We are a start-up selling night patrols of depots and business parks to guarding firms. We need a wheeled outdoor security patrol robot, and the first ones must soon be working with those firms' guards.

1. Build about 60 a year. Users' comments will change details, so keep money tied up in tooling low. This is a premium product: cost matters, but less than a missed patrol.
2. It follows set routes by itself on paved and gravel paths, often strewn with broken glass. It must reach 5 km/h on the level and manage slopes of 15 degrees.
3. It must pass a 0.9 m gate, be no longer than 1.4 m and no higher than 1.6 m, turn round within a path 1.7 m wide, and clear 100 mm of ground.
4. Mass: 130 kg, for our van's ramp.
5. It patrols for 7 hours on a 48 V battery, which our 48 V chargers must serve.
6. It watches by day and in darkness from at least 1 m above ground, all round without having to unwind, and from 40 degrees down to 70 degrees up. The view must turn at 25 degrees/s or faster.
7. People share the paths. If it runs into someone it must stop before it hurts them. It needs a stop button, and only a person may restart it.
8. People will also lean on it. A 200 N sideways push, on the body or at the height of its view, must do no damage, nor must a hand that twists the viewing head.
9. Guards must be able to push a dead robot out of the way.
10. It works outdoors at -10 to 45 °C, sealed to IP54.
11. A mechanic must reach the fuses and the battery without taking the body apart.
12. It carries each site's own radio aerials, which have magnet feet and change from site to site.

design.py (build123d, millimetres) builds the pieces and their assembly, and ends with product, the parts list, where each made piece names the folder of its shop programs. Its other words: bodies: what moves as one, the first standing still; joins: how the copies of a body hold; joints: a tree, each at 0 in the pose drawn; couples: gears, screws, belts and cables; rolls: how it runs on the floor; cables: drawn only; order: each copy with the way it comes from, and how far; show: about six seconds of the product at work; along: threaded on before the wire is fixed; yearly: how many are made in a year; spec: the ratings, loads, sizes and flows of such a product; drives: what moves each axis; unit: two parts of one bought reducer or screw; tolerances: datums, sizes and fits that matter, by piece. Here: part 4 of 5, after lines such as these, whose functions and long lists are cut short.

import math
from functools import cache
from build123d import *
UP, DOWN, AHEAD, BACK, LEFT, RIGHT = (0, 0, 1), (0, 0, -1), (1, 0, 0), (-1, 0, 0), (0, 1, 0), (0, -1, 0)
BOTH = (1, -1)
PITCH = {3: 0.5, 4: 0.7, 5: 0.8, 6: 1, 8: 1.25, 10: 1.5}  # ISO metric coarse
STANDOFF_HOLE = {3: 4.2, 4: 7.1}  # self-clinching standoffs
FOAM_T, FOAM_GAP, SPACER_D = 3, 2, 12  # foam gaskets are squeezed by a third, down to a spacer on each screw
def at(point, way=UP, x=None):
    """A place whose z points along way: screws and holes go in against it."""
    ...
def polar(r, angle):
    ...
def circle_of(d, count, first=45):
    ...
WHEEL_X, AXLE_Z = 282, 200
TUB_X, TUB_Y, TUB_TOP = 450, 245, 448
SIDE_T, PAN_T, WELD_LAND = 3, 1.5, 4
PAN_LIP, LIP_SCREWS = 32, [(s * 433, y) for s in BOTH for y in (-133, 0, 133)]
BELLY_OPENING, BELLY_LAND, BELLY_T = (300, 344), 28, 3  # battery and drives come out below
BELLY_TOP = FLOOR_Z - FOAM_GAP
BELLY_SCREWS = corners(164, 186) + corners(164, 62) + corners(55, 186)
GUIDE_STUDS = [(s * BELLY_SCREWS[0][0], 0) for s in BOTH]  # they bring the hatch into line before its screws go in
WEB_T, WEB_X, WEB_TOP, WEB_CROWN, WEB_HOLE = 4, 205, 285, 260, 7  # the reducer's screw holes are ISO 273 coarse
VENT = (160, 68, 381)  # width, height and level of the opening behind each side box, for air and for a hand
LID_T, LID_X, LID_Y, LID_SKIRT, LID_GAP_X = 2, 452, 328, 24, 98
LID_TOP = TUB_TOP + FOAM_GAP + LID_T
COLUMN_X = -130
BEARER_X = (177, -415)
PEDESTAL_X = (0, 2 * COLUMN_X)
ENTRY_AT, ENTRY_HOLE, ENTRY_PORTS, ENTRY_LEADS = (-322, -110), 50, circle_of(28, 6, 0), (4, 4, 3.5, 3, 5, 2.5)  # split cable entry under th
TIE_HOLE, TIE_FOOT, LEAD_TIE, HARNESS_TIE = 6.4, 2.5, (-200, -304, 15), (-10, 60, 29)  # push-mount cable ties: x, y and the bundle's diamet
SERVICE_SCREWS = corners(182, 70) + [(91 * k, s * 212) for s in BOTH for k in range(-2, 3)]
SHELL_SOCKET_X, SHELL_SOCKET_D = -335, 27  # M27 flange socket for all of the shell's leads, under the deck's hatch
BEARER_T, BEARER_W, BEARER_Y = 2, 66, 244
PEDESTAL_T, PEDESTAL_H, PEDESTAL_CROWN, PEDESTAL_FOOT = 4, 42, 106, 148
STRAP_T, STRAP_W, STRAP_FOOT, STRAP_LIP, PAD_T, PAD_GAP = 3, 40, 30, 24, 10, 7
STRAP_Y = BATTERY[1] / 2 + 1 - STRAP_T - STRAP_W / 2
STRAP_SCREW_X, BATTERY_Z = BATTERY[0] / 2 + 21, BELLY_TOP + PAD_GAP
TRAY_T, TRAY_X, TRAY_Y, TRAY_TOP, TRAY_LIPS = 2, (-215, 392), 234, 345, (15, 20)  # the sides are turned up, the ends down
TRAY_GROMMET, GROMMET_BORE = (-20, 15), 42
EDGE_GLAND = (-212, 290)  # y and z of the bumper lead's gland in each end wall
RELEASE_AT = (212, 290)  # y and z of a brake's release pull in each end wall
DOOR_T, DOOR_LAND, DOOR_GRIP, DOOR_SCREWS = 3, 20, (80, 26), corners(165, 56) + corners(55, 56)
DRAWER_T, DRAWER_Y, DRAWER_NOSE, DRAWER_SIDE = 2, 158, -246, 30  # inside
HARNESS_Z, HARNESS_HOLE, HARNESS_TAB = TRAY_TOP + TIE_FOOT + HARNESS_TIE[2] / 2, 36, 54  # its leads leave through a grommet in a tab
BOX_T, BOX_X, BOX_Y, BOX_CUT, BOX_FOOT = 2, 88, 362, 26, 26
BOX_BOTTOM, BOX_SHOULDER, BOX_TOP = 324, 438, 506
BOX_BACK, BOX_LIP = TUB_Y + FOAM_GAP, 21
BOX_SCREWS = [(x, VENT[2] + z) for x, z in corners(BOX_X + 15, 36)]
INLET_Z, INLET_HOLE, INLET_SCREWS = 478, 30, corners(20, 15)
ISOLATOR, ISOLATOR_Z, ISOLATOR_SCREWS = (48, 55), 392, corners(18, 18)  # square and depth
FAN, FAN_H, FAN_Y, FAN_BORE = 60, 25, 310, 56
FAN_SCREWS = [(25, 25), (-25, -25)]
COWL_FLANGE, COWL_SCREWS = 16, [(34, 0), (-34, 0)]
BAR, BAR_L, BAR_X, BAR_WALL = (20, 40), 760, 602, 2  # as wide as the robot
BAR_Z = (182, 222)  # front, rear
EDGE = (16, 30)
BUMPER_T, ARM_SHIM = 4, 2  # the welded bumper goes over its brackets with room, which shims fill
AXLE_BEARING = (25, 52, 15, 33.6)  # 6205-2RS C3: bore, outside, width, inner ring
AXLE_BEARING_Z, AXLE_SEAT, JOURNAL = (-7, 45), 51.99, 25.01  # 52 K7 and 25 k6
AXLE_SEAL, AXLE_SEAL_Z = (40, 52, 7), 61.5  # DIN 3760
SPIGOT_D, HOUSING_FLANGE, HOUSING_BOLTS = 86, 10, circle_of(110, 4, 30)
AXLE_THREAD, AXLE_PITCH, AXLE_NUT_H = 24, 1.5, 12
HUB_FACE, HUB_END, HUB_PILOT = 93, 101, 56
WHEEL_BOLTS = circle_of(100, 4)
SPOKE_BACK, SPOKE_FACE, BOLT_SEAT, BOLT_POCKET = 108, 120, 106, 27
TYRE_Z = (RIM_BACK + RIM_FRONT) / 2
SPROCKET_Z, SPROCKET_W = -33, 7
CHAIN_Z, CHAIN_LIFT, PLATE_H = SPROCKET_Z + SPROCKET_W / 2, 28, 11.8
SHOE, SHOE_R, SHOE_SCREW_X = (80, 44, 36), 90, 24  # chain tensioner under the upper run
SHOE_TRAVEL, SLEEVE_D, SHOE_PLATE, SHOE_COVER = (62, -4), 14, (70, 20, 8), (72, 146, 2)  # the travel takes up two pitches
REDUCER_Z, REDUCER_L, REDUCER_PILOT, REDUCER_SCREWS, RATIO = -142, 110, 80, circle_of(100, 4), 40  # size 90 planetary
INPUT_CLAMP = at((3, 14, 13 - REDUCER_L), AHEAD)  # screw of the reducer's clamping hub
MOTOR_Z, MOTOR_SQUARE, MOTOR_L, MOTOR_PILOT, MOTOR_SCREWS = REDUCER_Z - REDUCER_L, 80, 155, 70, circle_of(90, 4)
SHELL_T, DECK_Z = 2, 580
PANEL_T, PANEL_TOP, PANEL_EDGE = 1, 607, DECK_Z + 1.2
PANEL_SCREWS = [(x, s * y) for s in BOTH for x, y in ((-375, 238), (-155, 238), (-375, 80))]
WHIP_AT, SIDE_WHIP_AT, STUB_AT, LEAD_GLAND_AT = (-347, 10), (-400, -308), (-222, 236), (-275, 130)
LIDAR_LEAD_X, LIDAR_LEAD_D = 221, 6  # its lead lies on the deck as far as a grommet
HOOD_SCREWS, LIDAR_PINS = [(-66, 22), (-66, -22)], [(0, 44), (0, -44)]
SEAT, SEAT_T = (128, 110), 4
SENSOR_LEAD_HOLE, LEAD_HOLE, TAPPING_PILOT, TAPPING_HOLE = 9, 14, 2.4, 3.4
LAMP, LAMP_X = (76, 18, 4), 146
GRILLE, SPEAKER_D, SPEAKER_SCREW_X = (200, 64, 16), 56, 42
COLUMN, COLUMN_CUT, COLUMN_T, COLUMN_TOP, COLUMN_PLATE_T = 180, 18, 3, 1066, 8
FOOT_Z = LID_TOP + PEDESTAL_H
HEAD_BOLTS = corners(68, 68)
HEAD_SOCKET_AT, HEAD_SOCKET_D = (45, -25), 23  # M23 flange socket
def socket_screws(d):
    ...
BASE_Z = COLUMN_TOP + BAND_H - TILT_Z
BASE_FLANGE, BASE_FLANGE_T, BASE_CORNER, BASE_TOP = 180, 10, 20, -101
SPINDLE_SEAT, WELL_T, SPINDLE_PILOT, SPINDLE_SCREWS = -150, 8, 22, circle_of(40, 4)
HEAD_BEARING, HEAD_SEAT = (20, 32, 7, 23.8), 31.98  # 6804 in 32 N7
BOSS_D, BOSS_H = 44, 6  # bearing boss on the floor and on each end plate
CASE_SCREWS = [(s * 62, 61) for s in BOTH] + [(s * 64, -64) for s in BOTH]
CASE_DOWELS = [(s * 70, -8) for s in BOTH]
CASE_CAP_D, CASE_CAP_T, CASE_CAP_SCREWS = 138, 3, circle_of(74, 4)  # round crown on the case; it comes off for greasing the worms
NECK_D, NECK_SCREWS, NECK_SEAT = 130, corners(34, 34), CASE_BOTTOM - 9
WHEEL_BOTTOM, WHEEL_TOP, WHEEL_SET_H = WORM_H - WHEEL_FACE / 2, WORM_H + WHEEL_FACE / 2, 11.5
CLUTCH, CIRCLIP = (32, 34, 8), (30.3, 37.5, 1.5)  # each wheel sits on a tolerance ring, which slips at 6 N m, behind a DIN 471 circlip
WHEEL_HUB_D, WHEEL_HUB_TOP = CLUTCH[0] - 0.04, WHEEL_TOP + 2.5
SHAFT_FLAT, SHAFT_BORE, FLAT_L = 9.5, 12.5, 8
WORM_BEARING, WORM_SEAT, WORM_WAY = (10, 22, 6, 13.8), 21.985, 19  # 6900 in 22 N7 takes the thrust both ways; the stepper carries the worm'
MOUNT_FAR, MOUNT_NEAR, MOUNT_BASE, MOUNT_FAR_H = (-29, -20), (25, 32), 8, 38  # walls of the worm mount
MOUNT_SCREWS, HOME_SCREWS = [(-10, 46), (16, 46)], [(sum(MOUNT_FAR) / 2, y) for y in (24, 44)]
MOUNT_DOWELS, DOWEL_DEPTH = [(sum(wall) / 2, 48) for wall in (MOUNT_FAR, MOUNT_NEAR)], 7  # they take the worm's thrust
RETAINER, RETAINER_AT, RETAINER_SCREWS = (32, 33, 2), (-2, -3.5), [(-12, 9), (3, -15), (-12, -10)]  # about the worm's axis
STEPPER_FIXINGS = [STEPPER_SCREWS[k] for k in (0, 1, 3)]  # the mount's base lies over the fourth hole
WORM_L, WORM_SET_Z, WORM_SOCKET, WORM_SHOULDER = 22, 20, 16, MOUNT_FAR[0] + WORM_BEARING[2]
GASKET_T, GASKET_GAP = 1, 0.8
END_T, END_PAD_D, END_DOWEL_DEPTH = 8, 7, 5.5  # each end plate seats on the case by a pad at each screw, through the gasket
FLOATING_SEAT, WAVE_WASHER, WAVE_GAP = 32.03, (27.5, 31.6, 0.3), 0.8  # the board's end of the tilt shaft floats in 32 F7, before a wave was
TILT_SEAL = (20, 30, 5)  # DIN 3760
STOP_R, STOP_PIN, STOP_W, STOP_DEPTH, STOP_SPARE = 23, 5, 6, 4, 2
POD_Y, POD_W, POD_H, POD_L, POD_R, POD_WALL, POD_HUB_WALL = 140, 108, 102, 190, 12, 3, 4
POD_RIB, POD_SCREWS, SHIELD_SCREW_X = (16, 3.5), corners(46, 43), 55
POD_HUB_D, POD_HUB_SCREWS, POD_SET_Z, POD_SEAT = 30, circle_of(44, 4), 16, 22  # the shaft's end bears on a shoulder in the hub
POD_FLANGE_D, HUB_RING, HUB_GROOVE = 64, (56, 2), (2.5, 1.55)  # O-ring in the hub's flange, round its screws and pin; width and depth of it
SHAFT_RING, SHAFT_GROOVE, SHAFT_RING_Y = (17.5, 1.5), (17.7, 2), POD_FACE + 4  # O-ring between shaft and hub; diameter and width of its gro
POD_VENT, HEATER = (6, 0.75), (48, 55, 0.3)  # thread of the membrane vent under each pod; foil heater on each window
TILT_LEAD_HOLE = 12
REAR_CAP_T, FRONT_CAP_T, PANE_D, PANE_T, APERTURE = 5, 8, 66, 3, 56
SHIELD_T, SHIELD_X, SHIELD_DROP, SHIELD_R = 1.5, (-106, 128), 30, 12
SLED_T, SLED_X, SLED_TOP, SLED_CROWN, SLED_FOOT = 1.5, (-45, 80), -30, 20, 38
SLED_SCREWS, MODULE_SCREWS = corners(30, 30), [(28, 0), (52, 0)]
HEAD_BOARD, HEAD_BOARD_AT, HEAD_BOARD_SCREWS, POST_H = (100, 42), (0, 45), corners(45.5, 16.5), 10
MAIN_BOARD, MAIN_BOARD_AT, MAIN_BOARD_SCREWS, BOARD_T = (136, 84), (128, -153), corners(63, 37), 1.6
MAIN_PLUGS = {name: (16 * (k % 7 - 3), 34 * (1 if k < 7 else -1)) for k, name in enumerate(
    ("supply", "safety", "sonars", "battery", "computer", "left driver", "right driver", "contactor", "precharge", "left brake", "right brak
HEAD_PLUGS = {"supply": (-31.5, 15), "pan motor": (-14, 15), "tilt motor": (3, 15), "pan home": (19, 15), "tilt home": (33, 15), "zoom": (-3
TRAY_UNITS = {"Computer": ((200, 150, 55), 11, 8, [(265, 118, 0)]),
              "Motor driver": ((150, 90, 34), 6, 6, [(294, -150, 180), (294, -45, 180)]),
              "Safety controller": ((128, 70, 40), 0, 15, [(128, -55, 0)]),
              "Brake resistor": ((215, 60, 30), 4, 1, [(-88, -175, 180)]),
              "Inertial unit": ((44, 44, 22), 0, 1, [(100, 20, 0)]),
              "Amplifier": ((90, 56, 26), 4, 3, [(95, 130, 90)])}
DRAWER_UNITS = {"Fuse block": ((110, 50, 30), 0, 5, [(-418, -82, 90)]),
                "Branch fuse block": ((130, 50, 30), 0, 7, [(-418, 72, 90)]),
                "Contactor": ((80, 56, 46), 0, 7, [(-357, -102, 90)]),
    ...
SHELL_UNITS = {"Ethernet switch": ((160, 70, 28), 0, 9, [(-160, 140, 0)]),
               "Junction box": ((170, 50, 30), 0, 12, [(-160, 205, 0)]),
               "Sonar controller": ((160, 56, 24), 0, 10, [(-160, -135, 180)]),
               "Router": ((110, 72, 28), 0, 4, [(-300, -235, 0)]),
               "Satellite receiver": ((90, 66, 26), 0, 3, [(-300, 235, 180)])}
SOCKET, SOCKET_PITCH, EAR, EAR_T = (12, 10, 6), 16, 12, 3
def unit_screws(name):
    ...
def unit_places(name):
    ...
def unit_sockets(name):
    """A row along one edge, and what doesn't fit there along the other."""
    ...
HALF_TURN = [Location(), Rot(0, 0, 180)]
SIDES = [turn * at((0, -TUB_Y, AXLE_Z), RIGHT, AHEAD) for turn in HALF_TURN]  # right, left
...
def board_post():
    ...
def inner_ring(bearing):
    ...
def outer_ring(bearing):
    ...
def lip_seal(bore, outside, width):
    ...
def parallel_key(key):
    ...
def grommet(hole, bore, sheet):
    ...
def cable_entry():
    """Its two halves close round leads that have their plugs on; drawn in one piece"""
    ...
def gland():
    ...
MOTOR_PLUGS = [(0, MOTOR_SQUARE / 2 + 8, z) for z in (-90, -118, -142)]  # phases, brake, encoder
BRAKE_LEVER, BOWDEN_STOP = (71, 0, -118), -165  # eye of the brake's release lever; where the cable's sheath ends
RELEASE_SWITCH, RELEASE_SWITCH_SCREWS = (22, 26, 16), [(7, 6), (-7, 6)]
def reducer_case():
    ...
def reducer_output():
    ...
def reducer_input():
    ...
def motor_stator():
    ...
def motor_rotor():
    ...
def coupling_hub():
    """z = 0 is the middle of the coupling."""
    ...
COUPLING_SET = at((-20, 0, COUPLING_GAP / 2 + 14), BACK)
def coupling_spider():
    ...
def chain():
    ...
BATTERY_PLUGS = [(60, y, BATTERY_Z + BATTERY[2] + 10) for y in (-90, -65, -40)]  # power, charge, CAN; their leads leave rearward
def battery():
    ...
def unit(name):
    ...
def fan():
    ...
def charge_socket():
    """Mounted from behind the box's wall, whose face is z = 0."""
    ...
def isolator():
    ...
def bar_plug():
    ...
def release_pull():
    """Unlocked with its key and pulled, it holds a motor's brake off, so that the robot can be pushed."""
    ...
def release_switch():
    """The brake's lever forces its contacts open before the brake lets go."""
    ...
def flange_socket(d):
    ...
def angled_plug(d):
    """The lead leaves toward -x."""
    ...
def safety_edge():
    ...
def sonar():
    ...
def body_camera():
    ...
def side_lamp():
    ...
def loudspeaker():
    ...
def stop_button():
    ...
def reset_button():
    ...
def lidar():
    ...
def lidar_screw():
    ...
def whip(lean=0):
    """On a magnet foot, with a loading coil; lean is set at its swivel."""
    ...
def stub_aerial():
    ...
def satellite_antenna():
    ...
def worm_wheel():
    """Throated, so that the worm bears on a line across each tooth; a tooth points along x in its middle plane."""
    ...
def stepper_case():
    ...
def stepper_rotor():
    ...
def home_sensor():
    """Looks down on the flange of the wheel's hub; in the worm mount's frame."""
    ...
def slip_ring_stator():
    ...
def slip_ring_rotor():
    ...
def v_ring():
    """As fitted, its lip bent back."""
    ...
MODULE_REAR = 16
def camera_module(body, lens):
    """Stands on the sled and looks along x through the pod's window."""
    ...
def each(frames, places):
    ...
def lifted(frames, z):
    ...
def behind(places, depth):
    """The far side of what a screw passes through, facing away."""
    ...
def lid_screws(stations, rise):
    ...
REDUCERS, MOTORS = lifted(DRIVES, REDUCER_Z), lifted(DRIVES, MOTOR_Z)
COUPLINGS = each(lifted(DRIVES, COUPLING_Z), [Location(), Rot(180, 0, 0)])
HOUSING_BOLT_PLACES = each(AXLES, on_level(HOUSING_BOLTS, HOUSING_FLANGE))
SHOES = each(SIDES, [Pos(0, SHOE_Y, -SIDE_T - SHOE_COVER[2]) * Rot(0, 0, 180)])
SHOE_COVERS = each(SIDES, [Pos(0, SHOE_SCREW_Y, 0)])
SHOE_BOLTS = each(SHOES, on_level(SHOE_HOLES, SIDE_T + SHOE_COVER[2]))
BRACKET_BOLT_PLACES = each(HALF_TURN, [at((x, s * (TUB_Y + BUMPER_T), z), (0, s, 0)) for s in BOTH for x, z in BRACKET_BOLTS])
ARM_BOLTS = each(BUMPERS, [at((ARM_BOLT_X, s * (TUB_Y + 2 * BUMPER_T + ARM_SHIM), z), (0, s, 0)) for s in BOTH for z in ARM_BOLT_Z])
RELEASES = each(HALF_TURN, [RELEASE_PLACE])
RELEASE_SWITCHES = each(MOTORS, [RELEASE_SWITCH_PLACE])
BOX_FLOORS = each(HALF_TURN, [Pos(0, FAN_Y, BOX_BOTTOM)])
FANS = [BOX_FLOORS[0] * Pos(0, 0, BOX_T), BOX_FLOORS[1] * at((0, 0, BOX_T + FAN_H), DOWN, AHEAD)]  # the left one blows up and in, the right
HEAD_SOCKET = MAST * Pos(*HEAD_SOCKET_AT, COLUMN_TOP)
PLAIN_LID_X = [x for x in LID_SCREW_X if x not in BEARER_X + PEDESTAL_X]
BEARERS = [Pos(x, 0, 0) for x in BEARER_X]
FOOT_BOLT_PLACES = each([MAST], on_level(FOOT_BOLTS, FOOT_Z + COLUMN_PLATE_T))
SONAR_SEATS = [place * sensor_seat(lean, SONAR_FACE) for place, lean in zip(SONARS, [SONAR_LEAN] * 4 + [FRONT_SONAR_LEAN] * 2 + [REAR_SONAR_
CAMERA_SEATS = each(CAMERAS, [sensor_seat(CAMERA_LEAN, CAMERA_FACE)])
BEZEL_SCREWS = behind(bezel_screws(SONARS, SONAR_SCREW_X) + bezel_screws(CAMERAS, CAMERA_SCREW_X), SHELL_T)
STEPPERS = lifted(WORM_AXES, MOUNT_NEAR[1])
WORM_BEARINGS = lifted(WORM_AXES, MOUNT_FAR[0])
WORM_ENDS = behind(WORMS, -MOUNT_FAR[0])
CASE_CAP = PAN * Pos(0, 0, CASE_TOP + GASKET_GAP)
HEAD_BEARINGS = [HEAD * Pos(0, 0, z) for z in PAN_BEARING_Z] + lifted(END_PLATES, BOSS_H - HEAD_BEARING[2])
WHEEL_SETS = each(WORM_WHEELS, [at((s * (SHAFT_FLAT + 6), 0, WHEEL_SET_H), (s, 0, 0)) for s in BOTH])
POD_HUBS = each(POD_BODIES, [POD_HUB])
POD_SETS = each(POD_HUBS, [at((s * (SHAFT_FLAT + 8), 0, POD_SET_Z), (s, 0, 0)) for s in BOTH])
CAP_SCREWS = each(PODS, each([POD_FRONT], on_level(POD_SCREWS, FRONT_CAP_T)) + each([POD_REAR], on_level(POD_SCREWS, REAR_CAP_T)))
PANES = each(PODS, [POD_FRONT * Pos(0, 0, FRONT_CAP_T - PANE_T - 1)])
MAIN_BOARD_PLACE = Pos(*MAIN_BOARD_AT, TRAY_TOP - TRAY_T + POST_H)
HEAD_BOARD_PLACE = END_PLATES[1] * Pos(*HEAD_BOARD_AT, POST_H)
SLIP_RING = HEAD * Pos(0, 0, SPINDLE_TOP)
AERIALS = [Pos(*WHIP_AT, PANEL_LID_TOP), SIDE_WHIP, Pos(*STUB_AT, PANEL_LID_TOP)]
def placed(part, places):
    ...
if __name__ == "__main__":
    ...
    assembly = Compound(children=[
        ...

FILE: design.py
        *placed(clinch_nut(5), each([DOOR], on_level(DOOR_SCREWS, -PAN_T, DOWN))),  # Drawer nut
        *placed(gland(), each(HALF_TURN, [GLAND_PLACE])),  # Gland
        *placed(nut(12, 18, 6), behind(each(HALF_TURN, [GLAND_PLACE]), PAN_T)),  # Gland nut
        *placed(release_pull(), RELEASES),  # Brake release pull
        *placed(nut(12, 18, 6), behind(RELEASES, PAN_T)),  # Release nut, thread lock
        *placed(reducer_case(), REDUCERS),  # Reducer case
        *placed(reducer_output(), REDUCERS),  # Reducer output
        *placed(reducer_input(), REDUCERS),  # Reducer input
        *placed(cap_screw(4, 12), each(REDUCERS, [INPUT_CLAMP])),  # Input clamp screw
        *placed(motor_stator(), MOTORS),  # Drive motor stator
        *placed(motor_rotor(), MOTORS),  # Drive motor rotor
        *placed(release_switch(), RELEASE_SWITCHES),  # Brake release switch
        *placed(button_screw(3, 20), each(RELEASE_SWITCHES, on_level(RELEASE_SWITCH_SCREWS, RELEASE_SWITCH[2]))),  # Release screw, thread lock
        *placed(cap_screw(5, 16), each(MOTORS, on_level(MOTOR_SCREWS, -8, DOWN))),  # Motor screw, thread lock
        *placed(cap_screw(6, 16), each(REDUCERS, on_level(REDUCER_SCREWS, WEB_T))),  # Reducer screw, thread lock
        *placed(coupling_hub(), COUPLINGS),  # Coupling hub
        *placed(coupling_spider(), COUPLINGS[::2]),  # Coupling spider
        *placed(set_screw(5, 10), each(COUPLINGS, [COUPLING_SET])),  # Coupling set screw, thread lock
        *placed(make_axle_housing(), AXLES),  # Axle housing
        *placed(make_axle(), WHEELS),  # Axle
        *placed(inner_ring(AXLE_BEARING), each(AXLES, [Pos(0, 0, z) for z in AXLE_BEARING_Z])),  # Axle bearing inner ring
        *placed(outer_ring(AXLE_BEARING), each(AXLES, [Pos(0, 0, z) for z in AXLE_BEARING_Z])),  # Axle bearing outer ring
        *placed(lip_seal(*AXLE_SEAL), lifted(AXLES, AXLE_SEAL_Z)),  # Axle seal
        *placed(parallel_key("hub"), each(WHEELS, [key_place("hub")])),  # Hub key
        *placed(parallel_key("sprocket"), each(WHEELS, [key_place("sprocket")])),  # Sprocket key
        *placed(parallel_key("coupling"), each(DRIVES, [key_place("coupling")])),  # Coupling key
        *placed(make_sprocket(), WHEELS),  # Sprocket
        *placed(make_hub(), WHEELS),  # Hub
        *placed(nut(AXLE_THREAD, 36, AXLE_NUT_H), each(WHEELS, [at((0, 0, SPROCKET_Z), DOWN), Pos(0, 0, HUB_END)])),  # Axle nut, thread lock
        *placed(cap_screw(8, 25), HOUSING_BOLT_PLACES),  # Housing bolt
        *placed(lock_nut(8), behind(HOUSING_BOLT_PLACES, HOUSING_FLANGE + SIDE_T)),  # Housing nut
        *placed(chain(), lifted(SIDES, CHAIN_Z)),  # Chain
        *placed(make_chain_shoe(), SHOES),  # Chain shoe
        *placed(ring(8.4, SLEEVE_D, SHOE[2]), behind(SHOE_BOLTS, SIDE_T + SHOE_COVER[2])),  # Shoe sleeve
        *placed(make_shoe_plate(), behind(SHOE_COVERS, SIDE_T + SHOE_COVER[2] + SHOE[2])),  # Shoe plate
        *placed(make_shoe_cover(), behind(SHOE_COVERS, SIDE_T)),  # Shoe cover
        *placed(ring(8.4, 16, 1.6), SHOE_BOLTS),  # Shoe washer
        *placed(hexagon_bolt(8, 55), lifted(SHOE_BOLTS, 1.6)),  # Shoe bolt, thread lock
        *placed(make_rim(), WHEELS),  # Rim
        *placed(make_tyre(), lifted(WHEELS, TYRE_Z)),  # Tyre
        *placed(hexagon_bolt(10, 25), each(WHEELS, on_level(WHEEL_BOLTS, BOLT_SEAT))),  # Wheel bolt, thread lock
        *placed(make_hub_cap(), WHEELS),  # Hub cap
        Pos(0, 0, BELLY_TOP) * make_belly_hatch(),  # Belly hatch-1
        Pos(0, 0, BELLY_TOP) * make_hatch_gasket(),  # Hatch gasket-1
        *placed(ring(6.4, SPACER_D, FOAM_GAP), on_level(BELLY_SCREWS, BELLY_TOP)),  # Hatch spacer
        *placed(button_screw(6, 12), on_level(BELLY_SCREWS, BELLY_TOP - BELLY_T, DOWN)),  # Hatch screw, thread lock
        *placed(clinch_nut(6), on_level(STRAP_SCREWS, BELLY_TOP - BELLY_T, DOWN)),  # Strap nut
        *placed(clinch_stud(5, 16), on_level(GUIDE_STUDS, BELLY_TOP - BELLY_T)),  # Guide stud
        Pos(0, 0, BATTERY_Z) * battery(),  # Battery-1
        *placed(make_battery_pad(), [Pos(0, s * STRAP_Y, BELLY_TOP) for s in BOTH]),  # Battery pad
        *placed(make_battery_strap(), each(HALF_TURN, [Pos(0, STRAP_Y, BELLY_TOP)])),  # Battery strap
        *placed(button_screw(6, 12), on_level(STRAP_SCREWS, BELLY_TOP + STRAP_T)),  # Strap screw, thread lock
        Location() * make_electronics_tray(),  # Electronics tray-1
        *placed(clinch_nut(4), behind(unit_screw_places(TRAY_UNITS), TRAY_T)),  # Tray nut
        *placed(button_screw(5, 8), on_level(TRAY_SCREWS, TRAY_TOP)),  # Tray screw, thread lock
        *placed(unit("Computer"), unit_places("Computer")),  # Computer
        *placed(unit("Motor driver"), unit_places("Motor driver")),  # Motor driver
        *placed(unit("Safety controller"), unit_places("Safety controller")),  # Safety controller
        *placed(unit("Brake resistor"), unit_places("Brake resistor")),  # Brake resistor
        *placed(unit("Inertial unit"), unit_places("Inertial unit")),  # Inertial unit
        *placed(unit("Amplifier"), unit_places("Amplifier")),  # Amplifier
        *placed(button_screw(4, 8), lifted(unit_screw_places(TRAY_UNITS), EAR_T)),  # Tray unit screw, thread lock
        *placed(ring(3, STANDOFF_HOLE[3], POST_H), on_level(MAIN_BOARD_HOLES, TRAY_TOP - TRAY_T)),  # Board standoff
        MAIN_BOARD_PLACE * make_vehicle_board(),  # Vehicle board-1
        *placed(button_screw(3, 6), each([MAIN_BOARD_PLACE], on_level(MAIN_BOARD_SCREWS, BOARD_T)) + each([HEAD_BOARD_PLACE], on_level(HEAD_BOARD_SCREWS, BOARD_T))),  # Board screw
        Pos(*TRAY_GROMMET, TRAY_TOP) * grommet(ENTRY_HOLE, GROMMET_BORE, TRAY_T),  # Tray grommet-1
        Pos(*HARNESS_TIE[:2], TRAY_TOP) * cable_tie(HARNESS_TIE[2], TRAY_T),  # Harness tie-1
        Location() * make_power_drawer(),  # Power drawer-1
        DOOR * Pos(0, 0, FOAM_GAP) * make_drawer_front(),  # Drawer front-1
        DOOR * make_drawer_gasket(),  # Drawer gasket-1
        *placed(ring(6.4, SPACER_D, FOAM_GAP), each([DOOR], on_level(DOOR_SCREWS, 0))),  # Drawer spacer
        *placed(button_screw(5, 10), each([DOOR], on_level(DOOR_SCREWS, FOAM_GAP + DOOR_T))),  # Drawer screw, thread lock
        HARNESS_GROMMET * grommet(HARNESS_HOLE, HARNESS_TIE[2] + 1, DRAWER_T),  # Drawer grommet-1
        *placed(clinch_stud(4, 12), lifted(unit_screw_places(DRAWER_UNITS), -DRAWER_T)),  # Drawer stud
        *placed(unit("Fuse block"), unit_places("Fuse block")),  # Fuse block
        *placed(unit("Branch fuse block"), unit_places("Branch fuse block")),  # Branch fuse block
        *placed(unit("Contactor"), unit_places("Contactor")),  # Contactor
        *placed(unit("Precharge relay"), unit_places("Precharge relay")),  # Precharge relay
        *placed(unit("Brake chopper"), unit_places("Brake chopper")),  # Brake chopper
        *placed(unit("Converter 24 V"), unit_places("Converter 24 V")),  # Converter 24 V
        *placed(unit("Converter 12 V"), unit_places("Converter 12 V")),  # Converter 12 V
        *placed(lock_nut(4), lifted(unit_screw_places(DRAWER_UNITS), EAR_T)),  # Drawer unit nut
        *placed(make_bumper_bracket(), each(HALF_TURN, [Pos(0, s * (TUB_Y + BUMPER_T / 2), 0) for s in BOTH])),  # Bumper bracket
        *placed(hexagon_bolt(10, 25), BRACKET_BOLT_PLACES),  # Bracket bolt
        *placed(lock_nut(10), behind(BRACKET_BOLT_PLACES, BUMPER_T + SIDE_T)),  # Bracket nut
        *placed(make_bumper_arm(), each(BUMPERS, [Pos(0, s * (TUB_Y + 1.5 * BUMPER_T + ARM_SHIM), 0) for s in BOTH])),  # Bumper arm
        *placed(make_bumper_bar(), each(BUMPERS, [Pos(BAR_X, 0, 0)])),  # Bumper bar
        *placed(bar_plug(), each(BUMPERS, [at((BAR_X, s * BAR_L / 2, 0), (0, s, 0), AHEAD) for s in BOTH])),  # Bar plug
        *placed(safety_edge(), each(BUMPERS, [Pos(BAR_X + BAR[0] / 2, 0, 0)])),  # Safety edge
        *placed(ring(10.5, 20, 2), ARM_BOLTS),  # Arm washer
        *placed(ring(10.5, 20, ARM_SHIM), behind(ARM_BOLTS, BUMPER_T)),  # Arm shim
        *placed(hexagon_bolt(10, 30), lifted(ARM_BOLTS, 2)),  # Arm bolt
        *placed(lock_nut(10), behind(ARM_BOLTS, 2 * BUMPER_T + ARM_SHIM)),  # Arm nut
        Location() * make_switch_box(),  # Switch box-1
        HALF_TURN[1] * make_socket_box(),  # Socket box-1
        *placed(make_side_box_floor(), BOX_FLOORS),  # Side box floor
        *placed(make_side_box_lid(), each(HALF_TURN, [at((0, FAN_Y, BOX_SHOULDER), DOWN, BACK)])),  # Side box lid
        *placed(make_box_gasket(), each(HALF_TURN, [at((0, BOX_BACK - FOAM_T, VENT[2]), LEFT, BACK)])),  # Box gasket
        *placed(ring(6.4, SPACER_D, FOAM_GAP), each(HALF_TURN, on_side(BOX_SCREWS))),  # Box spacer
        *placed(make_air_cowl(), BOX_FLOORS),  # Air cowl
        *placed(clinch_nut(3), each(BOX_FLOORS, on_level(COWL_SCREWS, BOX_T))),  # Cowl nut
        *placed(button_screw(3, 20), each(BOX_FLOORS, on_level(COWL_SCREWS, -COWL_FLANGE, DOWN))),  # Cowl screw, thread lock
        *placed(ring(0, FAN_BORE + 2, 15), lifted(BOX_FLOORS, -13.5)),  # Air filter
        *placed(fan(), FANS),  # Fan
        *placed(button_screw(4, 35), each(BOX_FLOORS, on_level(FAN_SCREWS, 0, DOWN))),  # Fan screw
        *placed(lock_nut(4), each(BOX_FLOORS, on_level(FAN_SCREWS, BOX_T + FAN_H))),  # Fan nut
        SWITCH * isolator(),  # Isolator-1
        HALF_TURN[1] * INLET * charge_socket(),  # Charge socket-1
        *placed(button_screw(3, 8), each([SWITCH], on_level(ISOLATOR_SCREWS, 0)) + each([HALF_TURN[1] * INLET], on_level(INLET_SCREWS, 0))),  # Inlet screw
        *placed(button_screw(5, 10), each(HALF_TURN, on_side(BOX_SCREWS, FOAM_GAP + BOX_T))),  # Box screw, thread lock
        Pos(0, 0, TUB_TOP) * make_tub_gasket(),  # Tub gasket-1
        *placed(ring(6.4, SPACER_D, FOAM_GAP), on_level(LID_SCREWS, TUB_TOP)),  # Tub spacer
        Location() * make_top_plate(),  # Top plate-1
        Pos(*ENTRY_AT, LID_TOP) * cable_entry(),  # Cable entry-1
        Pos(*LEAD_TIE[:2], LID_TOP) * cable_tie(LEAD_TIE[2], LID_T),  # Lead tie-1
        *placed(button_screw(6, 12), lid_screws(PLAIN_LID_X, 0) + on_level(LIP_SCREWS, LID_TOP)),  # Top plate screw, thread lock
        *placed(clinch_nut(5), each([SERVICE], on_level(SERVICE_SCREWS, -LID_T, DOWN))),  # Service nut
        SERVICE * make_service_gasket(),  # Service gasket-1
        *placed(ring(6.4, SPACER_D, FOAM_GAP), each([SERVICE], on_level(SERVICE_SCREWS, 0))),  # Service spacer
        SERVICE * Pos(0, 0, FOAM_GAP) * make_service_cover(),  # Service cover-1
        *placed(button_screw(5, 10), each([SERVICE], on_level(SERVICE_SCREWS, FOAM_GAP + LID_T))),  # Service screw, thread lock
        SHELL_SOCKET * flange_socket(SHELL_SOCKET_D),  # Shell socket-1
        *placed(clinch_nut(3), each([SHELL_SOCKET], on_level(socket_screws(SHELL_SOCKET_D), -LID_T, DOWN))),  # Socket nut
        SHELL_SOCKET * angled_plug(SHELL_SOCKET_D),  # Shell plug-1
        *placed(make_shell_bearer(), BEARERS),  # Shell bearer
        *placed(make_bearer_web(), BEARERS),  # Bearer web
        *placed(clinch_nut(5), on_level(DECK_SCREWS, DECK_Z - SHELL_T - BEARER_T, DOWN)),  # Bearer nut
        *placed(cap_screw(6, 16), lid_screws(BEARER_X, BEARER_T) + lid_screws(PEDESTAL_X, PEDESTAL_T)),  # Flange screw, thread lock
        MAST * make_pedestal(),  # Pedestal-1
        MAST * Pos(0, 0, FOOT_Z) * make_column_foot(),  # Column foot-1
        *placed(make_column_half(), each([MAST * Pos(0, 0, FOOT_Z + COLUMN_PLATE_T)], HALF_TURN)),  # Column half
        MAST * Pos(0, 0, COLUMN_TOP) * make_column_top(),  # Column top-1
        *placed(cap_screw(8, 25), FOOT_BOLT_PLACES),  # Foot bolt
        *placed(lock_nut(8), behind(FOOT_BOLT_PLACES, COLUMN_PLATE_T + PEDESTAL_T)),  # Foot nut
        HEAD_SOCKET * flange_socket(HEAD_SOCKET_D),  # Head socket-1
        *placed(button_screw(3, 8), each([HEAD_SOCKET], on_level(socket_screws(HEAD_SOCKET_D), 2.5)) + each([SHELL_SOCKET], on_level(socket_screws(SHELL_SOCKET_D), 2.5))),  # Socket screw, thread lock
        HEAD_SOCKET * angled_plug(HEAD_SOCKET_D),  # Head plug-1
        MAST * Pos(0, 0, COLUMN_TOP) * make_column_band(),  # Column band-1
        Location() * make_shell_top(),  # Shell top-1
        Location() * make_shell_tail(),  # Shell tail-1
        Location() * make_shell_flank_left(),  # Shell flank left-1
        Location() * make_shell_flank_right(),  # Shell flank right-1
        *placed(button_screw(5, 8), on_level(DECK_SCREWS, DECK_Z)),  # Deck screw, thread lock
        *placed(unit("Ethernet switch"), unit_places("Ethernet switch")),  # Ethernet switch
        *placed(unit("Junction box"), unit_places("Junction box")),  # Junction box
        *placed(unit("Sonar controller"), unit_places("Sonar controller")),  # Sonar controller
        *placed(unit("Router"), unit_places("Router")),  # Router
        *placed(unit("Satellite receiver"), unit_places("Satellite receiver")),  # Satellite receiver
        *placed(button_screw(4, 8), unit_screw_places(SHELL_UNITS)),  # Plate unit screw, thread lock
        *placed(make_sonar_bezel(), SIDE_SONARS),  # Sonar bezel
        *placed(make_front_sonar_bezel(), END_SONARS[:2]),  # Front sonar bezel
        *placed(make_rear_sonar_bezel(), END_SONARS[2:]),  # Rear sonar bezel
        *placed(sonar(), SONAR_SEATS),  # Ultrasonic sensor
        *placed(make_camera_bezel(), CAMERAS[:3]),  # Camera bezel
        CAMERAS[3] * make_rear_camera_hood(),  # Rear camera hood-1
        *placed(body_camera(), CAMERA_SEATS),  # Body camera
        *placed(tapping_screw(2.9, 9.5), BEZEL_SCREWS),  # Bezel screw
        *placed(side_lamp(), LAMPS),  # Side lamp
        SPEAKER * make_speaker_grille(),  # Speaker grille-1
        SPEAKER * Pos(0, 0, -SHELL_T) * loudspeaker(),  # Loudspeaker-1
        *placed(tapping_screw(2.9, 13), behind(bezel_screws([SPEAKER], SPEAKER_SCREW_X), SHELL_T + 2)),  # Speaker screw
        STOP_BUTTON * stop_button(),  # Emergency stop button-1
        *placed(nut(22, 27, 6), behind([STOP_BUTTON], SHELL_T)),  # Stop button nut
        RESET_BUTTON * reset_button(),  # Reset button-1
        *placed(nut(22, 27, 6), behind([RESET_BUTTON], SHELL_T)),  # Reset button nut
        LIDAR * Pos(0, 0, -SHELL_T) * make_lidar_seat(),  # Lidar seat-1
        Pos(LIDAR_LEAD_X, 0, DECK_Z) * grommet(LEAD_HOLE, LIDAR_LEAD_D, SHELL_T),  # Deck grommet-1
        LIDAR * lidar(),  # Lidar-1
        *placed(lidar_screw(), behind([LIDAR], SHELL_T + SEAT_T)),  # Lidar screw, thread lock
        LIDAR * make_lidar_hood(),  # Lidar hood-1
        *placed(tapping_screw(2.9, 13), behind(each([LIDAR], on_level(HOOD_SCREWS, 0)), SHELL_T + SEAT_T)),  # Hood screw
        *placed(ring(4, STANDOFF_HOLE[4], PANEL_TOP - PANEL_T - DECK_Z + SHELL_T), on_level(PANEL_SCREWS, DECK_Z - SHELL_T)),  # Panel standoff
        Location() * make_rear_panel(),  # Rear panel-1
        Location() * make_panel_lid(),  # Panel lid-1
        *placed(button_screw(4, 8), on_level(PANEL_SCREWS, PANEL_LID_TOP)),  # Panel screw, thread lock
        Pos(*LEAD_GLAND_AT, PANEL_LID_TOP) * grommet(LEAD_HOLE, 10, PANEL_T),  # Aerial grommet-1
        AERIALS[0] * whip(),  # Whip antenna-1
        AERIALS[1] * whip(PANEL_SLOPE),  # Swivel whip antenna-1
        AERIALS[2] * stub_aerial(),  # Stub antenna-1
        PUCK * satellite_antenna(),  # Satellite antenna-1
        HEAD * make_head_base(),  # Head base-1
        *placed(cap_screw(6, 50), each([HEAD], on_level(HEAD_BOLTS, BASE_Z + BASE_FLANGE_T))),  # Head bolt, thread lock
        SPINDLE * make_pan_spindle(),  # Pan spindle-1
        *placed(cap_screw(5, 16), each([SPINDLE], on_level(SPINDLE_SCREWS, SPINDLE_SEAT - WELL_T, DOWN))),  # Spindle screw, thread lock
        *placed(inner_ring(HEAD_BEARING), HEAD_BEARINGS),  # Head bearing inner ring
        *placed(outer_ring(HEAD_BEARING), HEAD_BEARINGS),  # Head bearing outer ring
        PAN * make_neck(),  # Neck-1
        HEAD * Pos(0, 0, BASE_TOP + 1) * v_ring(),  # Neck seal-1
        PAN * make_head_case(),  # Head case-1
        CASE_CAP * Pos(0, 0, -(GASKET_GAP + GASKET_T) / 2) * make_case_cap_gasket(),  # Case cap gasket-1
        CASE_CAP * make_case_cap(),  # Case cap-1
        *placed(button_screw(3, 8), each([CASE_CAP], on_level(CASE_CAP_SCREWS, CASE_CAP_T))),  # Case cap screw, thread lock
        *placed(cap_screw(5, 16), each([PAN], on_level(NECK_SCREWS, NECK_SEAT, DOWN))),  # Neck screw, thread lock
        *placed(worm_wheel(), WORM_WHEELS),  # Worm wheel
        *placed(make_wheel_hub(), WORM_WHEELS),  # Wheel hub
        *placed(tolerance_ring(), lifted(WORM_WHEELS, WHEEL_TOP - CLUTCH[2])),  # Tolerance ring
        *placed(circlip(), lifted(WORM_WHEELS, WHEEL_BOTTOM - CIRCLIP[2])),  # Wheel circlip
        *placed(set_screw(5, 6), WHEEL_SETS),  # Wheel set screw, thread lock
        MOUNTS[0] * Pos(0, 0, WHEEL_HUB_TOP) * ring(20, 32, 6),  # Spindle locknut, thread lock-1
        SLIP_RING * slip_ring_stator(),  # Slip ring stator-1
        SLIP_RING * slip_ring_rotor(),  # Slip ring rotor-1
        *placed(make_worm_mount(), MOUNTS),  # Worm mount
        *placed(ring(0, 4, 12), each(MOUNTS, on_level(MOUNT_DOWELS, DOWEL_DEPTH, DOWN))),  # Mount dowel
        *placed(make_worm(), WORMS),  # Worm
        *placed(inner_ring(WORM_BEARING), WORM_BEARINGS),  # Worm bearing inner ring
        *placed(outer_ring(WORM_BEARING), WORM_BEARINGS),  # Worm bearing outer ring
        *placed(make_bearing_retainer(), WORM_BEARINGS),  # Bearing retainer
        *placed(button_screw(3, 6), each(WORM_BEARINGS, on_level(RETAINER_SCREWS, -RETAINER[2], DOWN))),  # Retainer screw, thread lock
        *placed(ring(4.3, 12, 1), WORM_ENDS),  # Worm end washer
        *placed(button_screw(4, 8), lifted(WORM_ENDS, 1)),  # Worm end screw, thread lock
        *placed(stepper_case(), STEPPERS),  # Stepper case
        *placed(stepper_rotor(), lifted(WORMS, MOUNT_NEAR[1])),  # Stepper rotor

        *placed(cap_screw(3, 10), each(WORM_AXES, on_level(STEPPER_FIXINGS, MOUNT_NEAR[0], DOWN))),  # Stepper screw, thread lock
        *placed(set_screw(3, 4), each(WORMS, [at((6, 0, WORM_SET_Z), AHEAD)])),  # Worm set screw, thread lock
        *placed(cap_screw(5, 25), each([PAN], on_level(PAN_MOUNT_SCREWS, NECK_SEAT, DOWN))),  # Pan mount screw, thread lock
        *placed(button_screw(5, 16), each(MOUNTS[1:], on_level(MOUNT_SCREWS, -END_T, DOWN))),  # Tilt mount screw, thread lock
        *placed(home_sensor(), MOUNTS),  # Home sensor
        *placed(button_screw(3, 6), each(MOUNTS, on_level(HOME_SCREWS, MOUNT_FAR_H + 3))),  # Home sensor screw
        TILT_SHAFT * make_tilt_shaft(),  # Tilt shaft-1
        TILT_SHAFT * at((SHAFT_BORE / 2, 0, 0), AHEAD) * ring(10, TILT_LEAD_HOLE, 6),  # Cable bush-1
        END_PLATES[0] * make_drive_end_plate(),  # Drive end plate-1
        END_PLATES[1] * make_board_end_plate(),  # Board end plate-1
        END_PLATES[1] * Pos(0, 0, BOSS_H - HEAD_BEARING[2] - WAVE_GAP) * wave_washer(),  # Wave washer-1
        *placed(make_case_gasket(), lifted(END_PLATES, (GASKET_GAP - GASKET_T) / 2)),  # Case gasket
        *placed(ring(0, 4, 12), each(END_PLATES, on_level(CASE_DOWELS, GASKET_GAP - 5))),  # Case dowel
        *placed(button_screw(4, 16), each(END_PLATES, on_level(CASE_SCREWS, -END_T, DOWN))),  # Case screw, thread lock
        *placed(lip_seal(*TILT_SEAL), behind(END_PLATES, END_T - TILT_SEAL[2])),  # Tilt seal
        *placed(board_post(), each(END_PLATES[1:], on_level(HEAD_BOARD_HOLES, 0))),  # Board post
        HEAD_BOARD_PLACE * make_head_board(),  # Head board-1
        *placed(make_pod_body(), POD_BODIES),  # Pod body
        *placed(make_pod_hub(), POD_HUBS),  # Pod hub
        *placed(o_ring(*HUB_RING), lifted(POD_HUBS, POD_HUB_WALL + HUB_GROOVE[1] / 2)),  # Hub O-ring
        *placed(o_ring(*SHAFT_RING), [TILT_SHAFT * Pos(0, 0, s * SHAFT_RING_Y) for s in BOTH]),  # Shaft O-ring
        *placed(pod_vent(), each(PODS, [POD_VENT_PLACE])),  # Pod vent
        *placed(countersunk_screw(4, 10), each(POD_HUBS, on_level(POD_HUB_SCREWS, 0, DOWN))),  # Pod hub screw, thread lock
        *placed(set_screw(5, 8), POD_SETS),  # Pod set screw, thread lock
        *placed(ring(0, STOP_PIN, 20), each(POD_HUBS, [Pos(0, STOP_R, -10)])),  # Tilt stop pin
        *placed(make_camera_sled(), PODS),  # Camera sled
        *placed(clinch_nut(3), each(PODS, on_level(SLED_SCREWS, POD_FLOOR + SLED_T))),  # Sled nut
        *placed(button_screw(3, 6), each(PODS, on_level(SLED_SCREWS, -POD_H / 2, DOWN))),  # Sled screw, thread lock
        PODS[0] * camera_module(66, 44),  # Zoom camera-1
        PODS[1] * camera_module(46, 38),  # Thermal camera-1
        *placed(button_screw(3, 6), each(PODS, on_level(MODULE_SCREWS, SLED_TOP - SLED_T, DOWN))),  # Camera screw, thread lock
        *placed(make_pod_gasket(), lifted(each(PODS, [POD_FRONT, POD_REAR]), -(GASKET_GAP + GASKET_T) / 2)),  # Pod gasket
        *placed(make_pod_front_cap(), each(PODS, [POD_FRONT])),  # Pod front cap
        *placed(make_pod_rear_cap(), each(PODS, [POD_REAR])),  # Pod rear cap
        PANES[0] * ring(0, PANE_D, PANE_T),  # Glass window-1
        PANES[1] * ring(0, PANE_D, PANE_T),  # Germanium window-1
        *placed(ring(*HEATER), behind(PANES, 0)),  # Window heater
        *placed(button_screw(4, 16), CAP_SCREWS),  # Cap screw, thread lock
        *placed(make_sunshield(), PODS),  # Sunshield
        *placed(button_screw(4, 8), each(PODS, on_level([(s * SHIELD_SCREW_X, 0) for s in BOTH], SHIELD_Z + SHIELD_T))),  # Sunshield screw, thread lock
    ])


# ---------------------------------------------------------------- Product
def xyz(place, *point):
    return [round(v, 3) for v in (place * Pos(*point) if point else place).position]


def way(place, *direction):
    return [round(v, 5) for v in (place * Pos(*direction or UP)).position - place.position]


LOCKED = {"Reducer screw", "Motor screw", "Coupling set screw", "Axle nut", "Shoe bolt", "Wheel bolt", "Strap screw", "Hatch screw", "Tray unit screw", "Plate unit screw", "Tray screw", "Box screw",
          "Cowl screw", "Top plate screw", "Flange screw", "Deck screw", "Panel screw", "Lidar screw", "Socket screw", "Head bolt", "Spindle screw", "Spindle locknut", "Neck screw", "Pan mount screw",
          "Tilt mount screw", "Stepper screw", "Worm set screw", "Wheel set screw", "Pod set screw", "Pod hub screw", "Case screw", "Cap screw", "Sled screw", "Camera screw", "Sunshield screw",
          "Release nut", "Service screw", "Case cap screw", "Retainer screw", "Worm end screw", "Release screw", "Drawer screw"}


def listed(piece):
    """What turns or shakes, and has no lock nut, goes in with thread lock; it also seals the threads that pass a wall."""
    return piece + ", thread lock" * (piece in LOCKED)


def named(piece, *numbers):
    return [f"{listed(piece)}-{k}" for k in numbers]


def batch(piece, count, k=0):
    """The names of the k-th set of count copies."""
    return named(piece, *range(k * count + 1, (k + 1) * count + 1))


def put(copies, place=Location(), direction=UP, travel=30, **more):
    return {"put": [copies] if isinstance(copies, str) else copies, "from": way(place, *direction), "travel": travel, **more}


def led(copies, place, *moves, **more):
    """A way in by several straight moves, listed from the piece's place outward."""
    return {"put": [copies] if isinstance(copies, str) else copies, "path": [way(place, *move) for move in moves], **more}


def singly(piece, places, travel=30, first=1, direction=UP):
    return [put(named(piece, first + k), place, direction, travel) for k, place in enumerate(places)]


def group(name, first, *steps):
    return {"group": name, "steps": [{"put": [first] if isinstance(first, str) else first}, *steps]}


def bearing(piece, k):
    return [f"{piece} inner ring-{k}", f"{piece} outer ring-{k}"]


def tapped(d, places, depth, pitch=None, male=False):
    return [{"male": male, "d": d, "pitch": pitch or PITCH[d], "from": xyz(place), "to": xyz(place, 0, 0, -depth)} for place in places]


def made(material, finish, folder, **more):
    return {"folder": folder, "material": material, "finish": finish, **more}


def bought(name, finish, grams, material="steel", **more):
    return {"bought": name, "finish": finish, "grams": grams, "material": material, **more}


def boxed(piece, name, finish, grams):
    return {piece: bought(name, finish, grams, "aluminium", **({"threads": tapped(4, on_level(unit_screws(piece), 0, DOWN), 8)} if piece in SHELL_UNITS else {}))}


def standard(name, *pieces, **more):
    """Fasteners are stainless, for outdoors."""
    finish = {"finish": "stainless steel", "material": "stainless steel 304"} if name.startswith(("ISO", "TAPPING")) else {}
    return {listed(piece): {"bought": name, **finish, **more} for piece in pieces}


# Supply rails. Each lead carries its own return; one line is drawn for all its cores
#   48 V (51.2 V nominal), 30 Ah battery, 60 A peak, fused inside: isolator, fuse block (6 mm2); from the 40 A fuse through the contactor to both motor drivers
#     (19 A rated, 30 A peak each, 4 mm2); a 10 A fuse for each converter (1.5 mm2). From a 3 A fuse the precharge relay fills the drivers' capacitors through 22 ohm before the contactor closes.
#     On the drivers' side of the contactor (4 mm2) the chopper switches its resistor in at 58 V, and takes 716 W when the battery is full or cold: a stop on the level returns 280 W, a 15 degree descent 400 W.
#     The charge socket, 10 A, goes to the battery's own fused port; below 0 C the charger first runs the battery's heater. The battery reports on the vehicle board's CAN bus, and bars driving while it is plugged in.
#   24 V, 10 A converter, branch fuse block: 5 A for the computer (3 A), 4 A for the vehicle board (2.2 A), which feeds safety controller, sonar controller, fans and lamps; all 0.75 mm2.
#     The left fan draws air in, the right one blows it out past the brake resistor.
#   12 V, 10 A converter, branch fuse block: 2 A for the amplifier; 5 A for the shell, whose junction box has a 2 A fuse each for router, lidar and Ethernet switch (which feeds the four body cameras
#     and the satellite receiver); 4 A for the head (2.65 A), ahead of its 6 A slip ring: two steppers, two home sensors, two cameras, two window heaters.
#   Safety controller: it watches the stop button and each brake's release switch on two channels, both safety edges by their 8.2 kohm end resistors, the contactor's mirror contact and the chopper's
#     fault contact. One relay output is the only feed of the contactor's coil, the precharge relay and both brakes (0.5 A each to open; the vehicle board then halves their voltage), the other their only return; these two have a lead and a plug
#     of their own, with no live core, and both are read back. The stop button, a released brake or a fault opens both, takes the drivers' torque off and stills the head, until the reset button is pressed.
#     A second lead to each driver carries the two direction limits and the release for full speed; without it a driver runs at 0.15 m/s, from which the robot stops in 10 mm of the edge's 12.
#     A pressed edge stops the wheels and bars travel both ways until the reset button is pressed, and toward it for as long as it is pressed, so the robot can then only back away. Full speed is released only forward, where the lidar sees, and only while both of the sonar controller's
#     zone contacts are closed: they open within 1.2 m of anything (slowing from 1.57 m/s takes 0.65 m), or when a sensor fails, and stay open for 1.2 m of travel after it has left the beam.
#   Shell plug, 26 poles: 12 V (2), Ethernet (4), sonar controller's 24 V and CAN (4), its zone contacts (4), stop button (4), reset button (2), lamps (2), loudspeaker (2), screens (2).
#   Slip ring, 18 ways: three each for 12 V and its return, two for CAN, four for each head camera's Ethernet, one for the screens, one for the stop line.
#   5 V from the computer's USB: inertial unit.
#   Each motor's Hall sensors and encoder go to its driver; the drivers are on the vehicle board's CAN bus, the head board on the computer's second one.
def cable(d, colour, points, bodies=("frame",), bend=0):
    """Runs straight between the points, with bends of 3.2 diameters, or those of its bundle, where there is room; the last of bodies holds for the rest."""
    points = [Vector(*p) for p in points]
    body = [bodies[min(k, len(bodies) - 1)] for k in range(len(points))]
    through = [(body[0], points[0], points[1] - points[0])]
    for k, (a, b, c) in enumerate(zip(points, points[1:], points[2:]), 1):
        room = min((b - a).length * (0.95 if k == 1 else 0.48), (c - b).length * (0.95 if k == len(points) - 2 else 0.48))
        cut = min(max(max(3.2 * d, bend) * math.tan(math.radians((b - a).get_angle(c - b) / 2)), 2), room)
        through += [(body[k], b - (b - a).normalized() * cut, b - a), (body[k], b + (c - b).normalized() * cut, c - b)]
    through.append((body[-1], points[-1], points[-1] - points[-2]))
    return {"d": d, "finish": f"{colour} rubber", "through": [[name, [round(v, 2) for v in p], [round(v, 4) for v in t.normalized()]] for name, p, t in through]}


def socket(name, k, copy=0):
    x, y, z = unit_sockets(name)[k]
    return xyz(unit_places(name)[copy], x, y, z + SOCKET[2])


def plug(name):
    return xyz(MAIN_BOARD_PLACE, *MAIN_PLUGS[name], BOARD_T)


def over(start, end, level, *via):
    """Straight out of one socket, along the level, and straight into the other."""
    return [start, *[(x, y, level) for x, y, *_ in (start, *via, end)], end]


def harness(k, start, level):
    """The k-th lead from the drawer: through its grommet, round a loop that lets the drawer come right out, through the tie on the tray, and up."""
    (a, b), (x, y, _) = HARNESS_LAY[k], HARNESS_TIE
    run = [(DRAWER_NOSE - 50, a), *[(u + s * a, v + a) for (u, v), s in zip(HARNESS_LOOP, (-1, -1, 1, 1))], (x + 46 - b, y + a)]
    return [start, (*start[:2], max(start[2] + 34, 374)), *[(*p, HARNESS_Z + b) for p in run], (*run[-1], level)]


def upstairs(points, port):
    """Up through the top plate's cable entry, and round the pedestal's right end through the tie."""
    (x, y), (a, b), (tie_x, tie_y, bundle) = ENTRY_PORTS[port], circle_of(9.6, 6, 0)[port], LEAD_TIE
    x, y, z = ENTRY_AT[0] + x, ENTRY_AT[1] + y, LID_TOP + TIE_FOOT + bundle / 2 + b
    return [*points, (x, y, points[-1][2]), (x, y, z + 24), (ENTRY_AT[0] + a, tie_y + a, z), (tie_x + 20, tie_y + a, z)]


def up_column(points, pole):
    """Back under the pedestal, and up to the head's socket."""
    _, y, z = points[-1]
    x = COLUMN_X - y + LEAD_TIE[1]
    return [*points[:-1], (x, y, z), (x, pole[1], z), (x, pole[1], 860), *[xyz(HEAD_SOCKET, *pole, level) for level in (-80, -14)]]


def rising(start, level):
    return [start, (*start[:2], level)]


def down_on(points, end):
    return [*points, (*end[:2], points[-1][2]), end]


def to_motor(start, k, n, level):
    """Past an end of the tray and down on the n-th plug of a drive motor; the last is its release switch."""
    end = [*[xyz(MOTORS[k], *p) for p in MOTOR_PLUGS], xyz(RELEASE_SWITCHES[k], 0, -4, RELEASE_SWITCH[2])][n]
    x, low = (TRAY_X[1] + 12 + 8 * n, TRAY_X[0] - 11)[k], 284
    return [*rising(start, level), *[(x, start[1], level)] * (1 - k), (x, end[1], level), (x, end[1], low), (*end[:2], low), end]


def to_isolator(points, x):
    """Through the opening in the left side plate."""
    return [*points, (x, 232, ISOLATOR_Z + 4), (x, BOX_Y - BOX_T - ISOLATOR[1], ISOLATOR_Z + 4)]


def from_battery(k, level):
    """A loop lies on the battery, so that it can be lowered 400 mm and unplugged; then the lead rises through the tray."""
    (_, y, z), x, (a, b) = BATTERY_PLUGS[k], 22 * k - 190, (TRAY_GROMMET[0], TRAY_GROMMET[1] + 10 - 11 * k)
    return [BATTERY_PLUGS[k], (x, y, z), (x, b, z), (a, b, z), (a, b, level)]


def from_shell(seat, depth, level, *via):
    """From the back of a sensor in through the shell."""
    return [xyz(seat, 0, 0, -depth), xyz(seat, 0, 0, -depth - (26 if seat is CAMERA_SEATS[3] else 46)), *[(x, y, level) for x, y in via]]


def in_shell(d, colour, points, level, end, *via):
    return cable(d, colour, down_on([*points, *[(x, y, level) for x, y in via]], end))


def flank_way(x, s):
    """From nose or tail along a flank. It passes outside the bearer, so the harness lifts off with the shell."""
    return [(330, s * 215), (255, s * 275), (120, s * 275)] if x > 0 else [(-463, s * 288), (-370, s * 288)]


def to_edge(k):
    turn, start, x = HALF_TURN[k], socket("Safety controller", 7 - k), TUB_X - 34
    y, z = EDGE_GLAND
    return [start, (*start[:2], 434), xyz(turn, x, y, 434), xyz(turn, x, y, z), xyz(turn, TUB_X + 42, y, z),
            *[xyz(turn, x, 3 - TUB_Y, level) for x, level in ((TUB_X + 70, z), (BAR_X + 16, z), (BAR_X + 16, BAR_Z[k] + EDGE[1] / 2 - 2))]]


BOWDEN_WAY, BOWDEN_BEND = [(395, *RELEASE_AT), (362, 231, 248), (WHEEL_X + BRAKE_LEVER[0], 201, AXLE_Z)], 50  # one sweep from the pull to the brake's bracket


def to_brake(k):
    """The Bowden cable from a release pull to its motor: the sheath, and the wire from there to the brake's lever."""
    (x, y, z), stop = BRAKE_LEVER, xyz(MOTORS[k], *BRAKE_LEVER[:2], BOWDEN_STOP)
    return [cable(5, "black", [xyz(RELEASES[k], 0, 0, -28), *[xyz(HALF_TURN[k], *p) for p in BOWDEN_WAY], stop], bend=BOWDEN_BEND),
            cable(1.5, "grey", [stop, xyz(MOTORS[k], x, y, z - 2)]) | {"finish": "stainless steel"}]


def head_plug(name):
    return [xyz(HEAD_BOARD_PLACE, *HEAD_PLUGS[name], BOARD_T + rise) for rise in (0, 26)]


def to_pod(colour, start, k, z):
    """A loop in the case, then through the tilt shaft to a camera."""
    y = 2 - 4 * k
    return cable(2.5, colour, [*start, xyz(PAN, 56, y, 20 + z), xyz(TILT, 26, y, z), xyz(TILT, 0, y, z), xyz(PODS[k], 0, 0, z), xyz(PODS[k], MODULE_REAR, 0, z)], ("head",) * (len(start) + 1) + ("pods",))


def aerial_lead(k, end, *via):
    x, y = LEAD_GLAND_AT[0] + polar(2.8, 120 * k)[0], LEAD_GLAND_AT[1] + polar(2.8, 120 * k)[1]
    return cable(2.5, "black", down_on([xyz(AERIALS[k], 0, 0, 6), *via, (x - 18, y, PANEL_LID_TOP + 16), (x, y, PANEL_LID_TOP + 16), (x, y, 526 - 4 * k)], end))


HARNESS_LAY, HARNESS_LOOP, HARNESS_BEND = circle_of(10, 3) + circle_of(23.6, 10), [(-190, 0), (-190, 200), (-90, 200), (-90, HARNESS_TIE[1])], 30
SONAR_WAYS = [[(120, 290), (-12, 290), (-12, -185)], [(-246, 280), (-246, -185)], [(120, -290)], [(-200, -280)],
              [(400, 130), *flank_way(1, -1)], flank_way(1, -1), [(-463, 130), *flank_way(-1, -1)], flank_way(-1, -1)]
CAMERA_WAYS = [[(-20, 250)], [(-20, -250), (-20, 150)], [*flank_way(1, 1), (-20, 250)], [(-463, 60), *flank_way(-1, 1)]]
LAMP_WAYS = [[(LAMP_X, 300)], [(-LAMP_X, 300)], [(LAMP_X, -300), (-4, -280), (-4, 200)], [(-LAMP_X, -300), (-28, -280), (-28, 200)]]
SHELL_POLES = [xyz(SHELL_SOCKET, *pole, -14) for pole in circle_of(15, 7)]
SHELL_FEEDS = ((4, "blue", socket("Computer", 2)), (4, "grey", plug("sonars")), (2.5, "black", plug("lamps")), (4, "yellow", socket("Safety controller", 0)), (4, "yellow", socket("Safety controller", 8)),
               (3, "black", socket("Amplifier", 2)))
HEAD_FEEDS = (("blue", rising(socket("Computer", 4), 430), 0), ("blue", rising(socket("Computer", 5), 430), 1), ("red", harness(12, socket("Branch fuse block", 6), 430), 2),
              ("grey", rising(socket("Computer", 6), 430), 3), ("yellow", rising(socket("Safety controller", 1), 430), 5))
DRAWER_FEEDS = ((8, "red", socket("Contactor", 1), 432, socket("Motor driver", 0, 0)), (8, "red", socket("Contactor", 2), 432, socket("Motor driver", 0, 1)),
                (4, "red", socket("Branch fuse block", 1), 438, socket("Computer", 0)), (4, "red", socket("Branch fuse block", 2), 418, plug("supply")),
                (4, "red", socket("Branch fuse block", 4), 422, socket("Amplifier", 0)), (4, "red", socket("Branch fuse block", 5), 416, SHELL_POLES[-1]),
                (3, "black", socket("Contactor", 3), 416, plug("contactor")), (3, "black", socket("Precharge relay", 2), 410, plug("precharge")),
                (3, "yellow", socket("Contactor", 4), 426, socket("Safety controller", 3)), (3, "yellow", socket("Brake chopper", 2), 420, socket("Safety controller", 14)),
                (5, "orange", socket("Brake chopper", 1), 416, socket("Brake resistor", 0)))
CABLES = [
    cable(9, "red", to_isolator(from_battery(0, 402), -12)),
    cable(9, "red", to_isolator(harness(0, socket("Fuse block", 0), 438), 12), bend=HARNESS_BEND),
    cable(ENTRY_LEADS[4], "red", [*upstairs(from_battery(1, 424), 4), (0, LEAD_TIE[1], INLET_Z), (0, 28 - BOX_Y, INLET_Z)]),
    cable(4, "grey", down_on(from_battery(2, 412), plug("battery"))),
    cable(9, "red", over(socket("Fuse block", 1), socket("Contactor", 0), 386)),
    cable(4, "red", over(socket("Fuse block", 2), socket("Precharge relay", 0), 366)),
    cable(8, "red", over(socket("Precharge relay", 1), socket("Contactor", 5), 383)),
    cable(8, "red", over(socket("Contactor", 6), socket("Brake chopper", 0), 383)),
    *[cable(5, "red", over(socket("Fuse block", 3 + k), socket(name, 0), 368)) for k, name in enumerate(("Converter 24 V", "Converter 12 V"))],
    *[cable(5, "red", over(socket(name, 1), socket("Branch fuse block", 3 * k), 364)) for k, name in enumerate(("Converter 24 V", "Converter 12 V"))],
    *[cable(d, colour, down_on(harness(k, start, level), end), bend=HARNESS_BEND) for k, (d, colour, start, level, end) in enumerate(DRAWER_FEEDS, 1)],
    cable(4, "red", over(plug("safety"), socket("Safety controller", 2), 408)),
    cable(4, "yellow", over(plug("stop"), socket("Safety controller", 9), 412)),
    *[cable(4, "yellow", over(socket("Safety controller", first + k), socket("Motor driver", n, k), level)) for first, n, level in ((4, 4, 408), (10, 5, 412)) for k in (0, 1)],
    *[cable(4, "yellow", to_motor(socket("Safety controller", 13 - k), k, 3, 420)) for k in (0, 1)],
    *[cable(4, "black", to_edge(k)) for k in (0, 1)],
    cable(4, "grey", over(plug("computer"), socket("Computer", 1), 428)),
    cable(4, "black", over(socket("Computer", 3), socket("Inertial unit", 0), 422)),
    cable(3, "black", over(socket("Computer", 7), socket("Amplifier", 1), 420)),
    *[cable(4, "grey", over(plug(f"{side} driver"), socket("Motor driver", 1, k), 414)) for k, side in enumerate(("right", "left"))],
    *[cable(8, "orange", to_motor(socket("Motor driver", 2, k), k, 0, 416)) for k in (0, 1)],
    *[cable(5, "green", to_motor(socket("Motor driver", 3, k), k, 2, 406)) for k in (0, 1)],
    *[cable(3, "black", to_motor(plug(f"{side} brake"), k, 1, 426)) for k, side in enumerate(("right", "left"))],
    *to_brake(0), *to_brake(1),
    *[cable(3, "black", [plug(f"{side} fan"), (*plug(f"{side} fan")[:2], 410), (45, s * 215, 400), (28, s * FAN_Y, 400), (28, s * (FAN_Y + 12), 380), (28, s * (FAN_Y + 12), BOX_BOTTOM + BOX_T + FAN_H)]) for side, s in (("left", 1), ("right", -1))],
    *[cable(d, colour, over(start, pole, 421)) for (d, colour, start), pole in zip(SHELL_FEEDS, SHELL_POLES)],
    in_shell(9, "black", [xyz(SHELL_SOCKET, -24, 0, 34), xyz(SHELL_SOCKET, -150, 0, 34)], 508, socket("Junction box", 0), (-300, 222)),
    cable(4, "red", over(socket("Junction box", 1), socket("Router", 3), 526, (-246, 190), (-246, -170))),
    cable(4, "red", over(socket("Junction box", 2), socket("Ethernet switch", 0), 526)),
    cable(5, "blue", over(socket("Junction box", 3), socket("Ethernet switch", 3), 522)),
    cable(4, "grey", over(socket("Junction box", 4), socket("Sonar controller", 8), 520, (-240, 190), (-240, -120))),
    cable(4, "yellow", over(socket("Junction box", 10), socket("Sonar controller", 9), 514, (-234, 190), (-234, -112))),
    cable(4, "blue", over(socket("Junction box", 11), socket("Ethernet switch", 8), 518)),
    cable(5, "blue", over(socket("Ethernet switch", 1), socket("Router", 2), 520, (-252, 130), (-252, -160))),
    cable(4, "blue", over(socket("Ethernet switch", 2), socket("Satellite receiver", 0), 528)),
    in_shell(4, "yellow", [xyz(STOP_BUTTON, x, 0, -28) for x in (9, 42)], 514, socket("Junction box", 5), (-370, -294), (-258, -180), (-258, 180)),
    in_shell(3, "yellow", [xyz(RESET_BUTTON, x, 0, -28) for x in (-9, -42)], 514, socket("Junction box", 6), (-370, 294)),
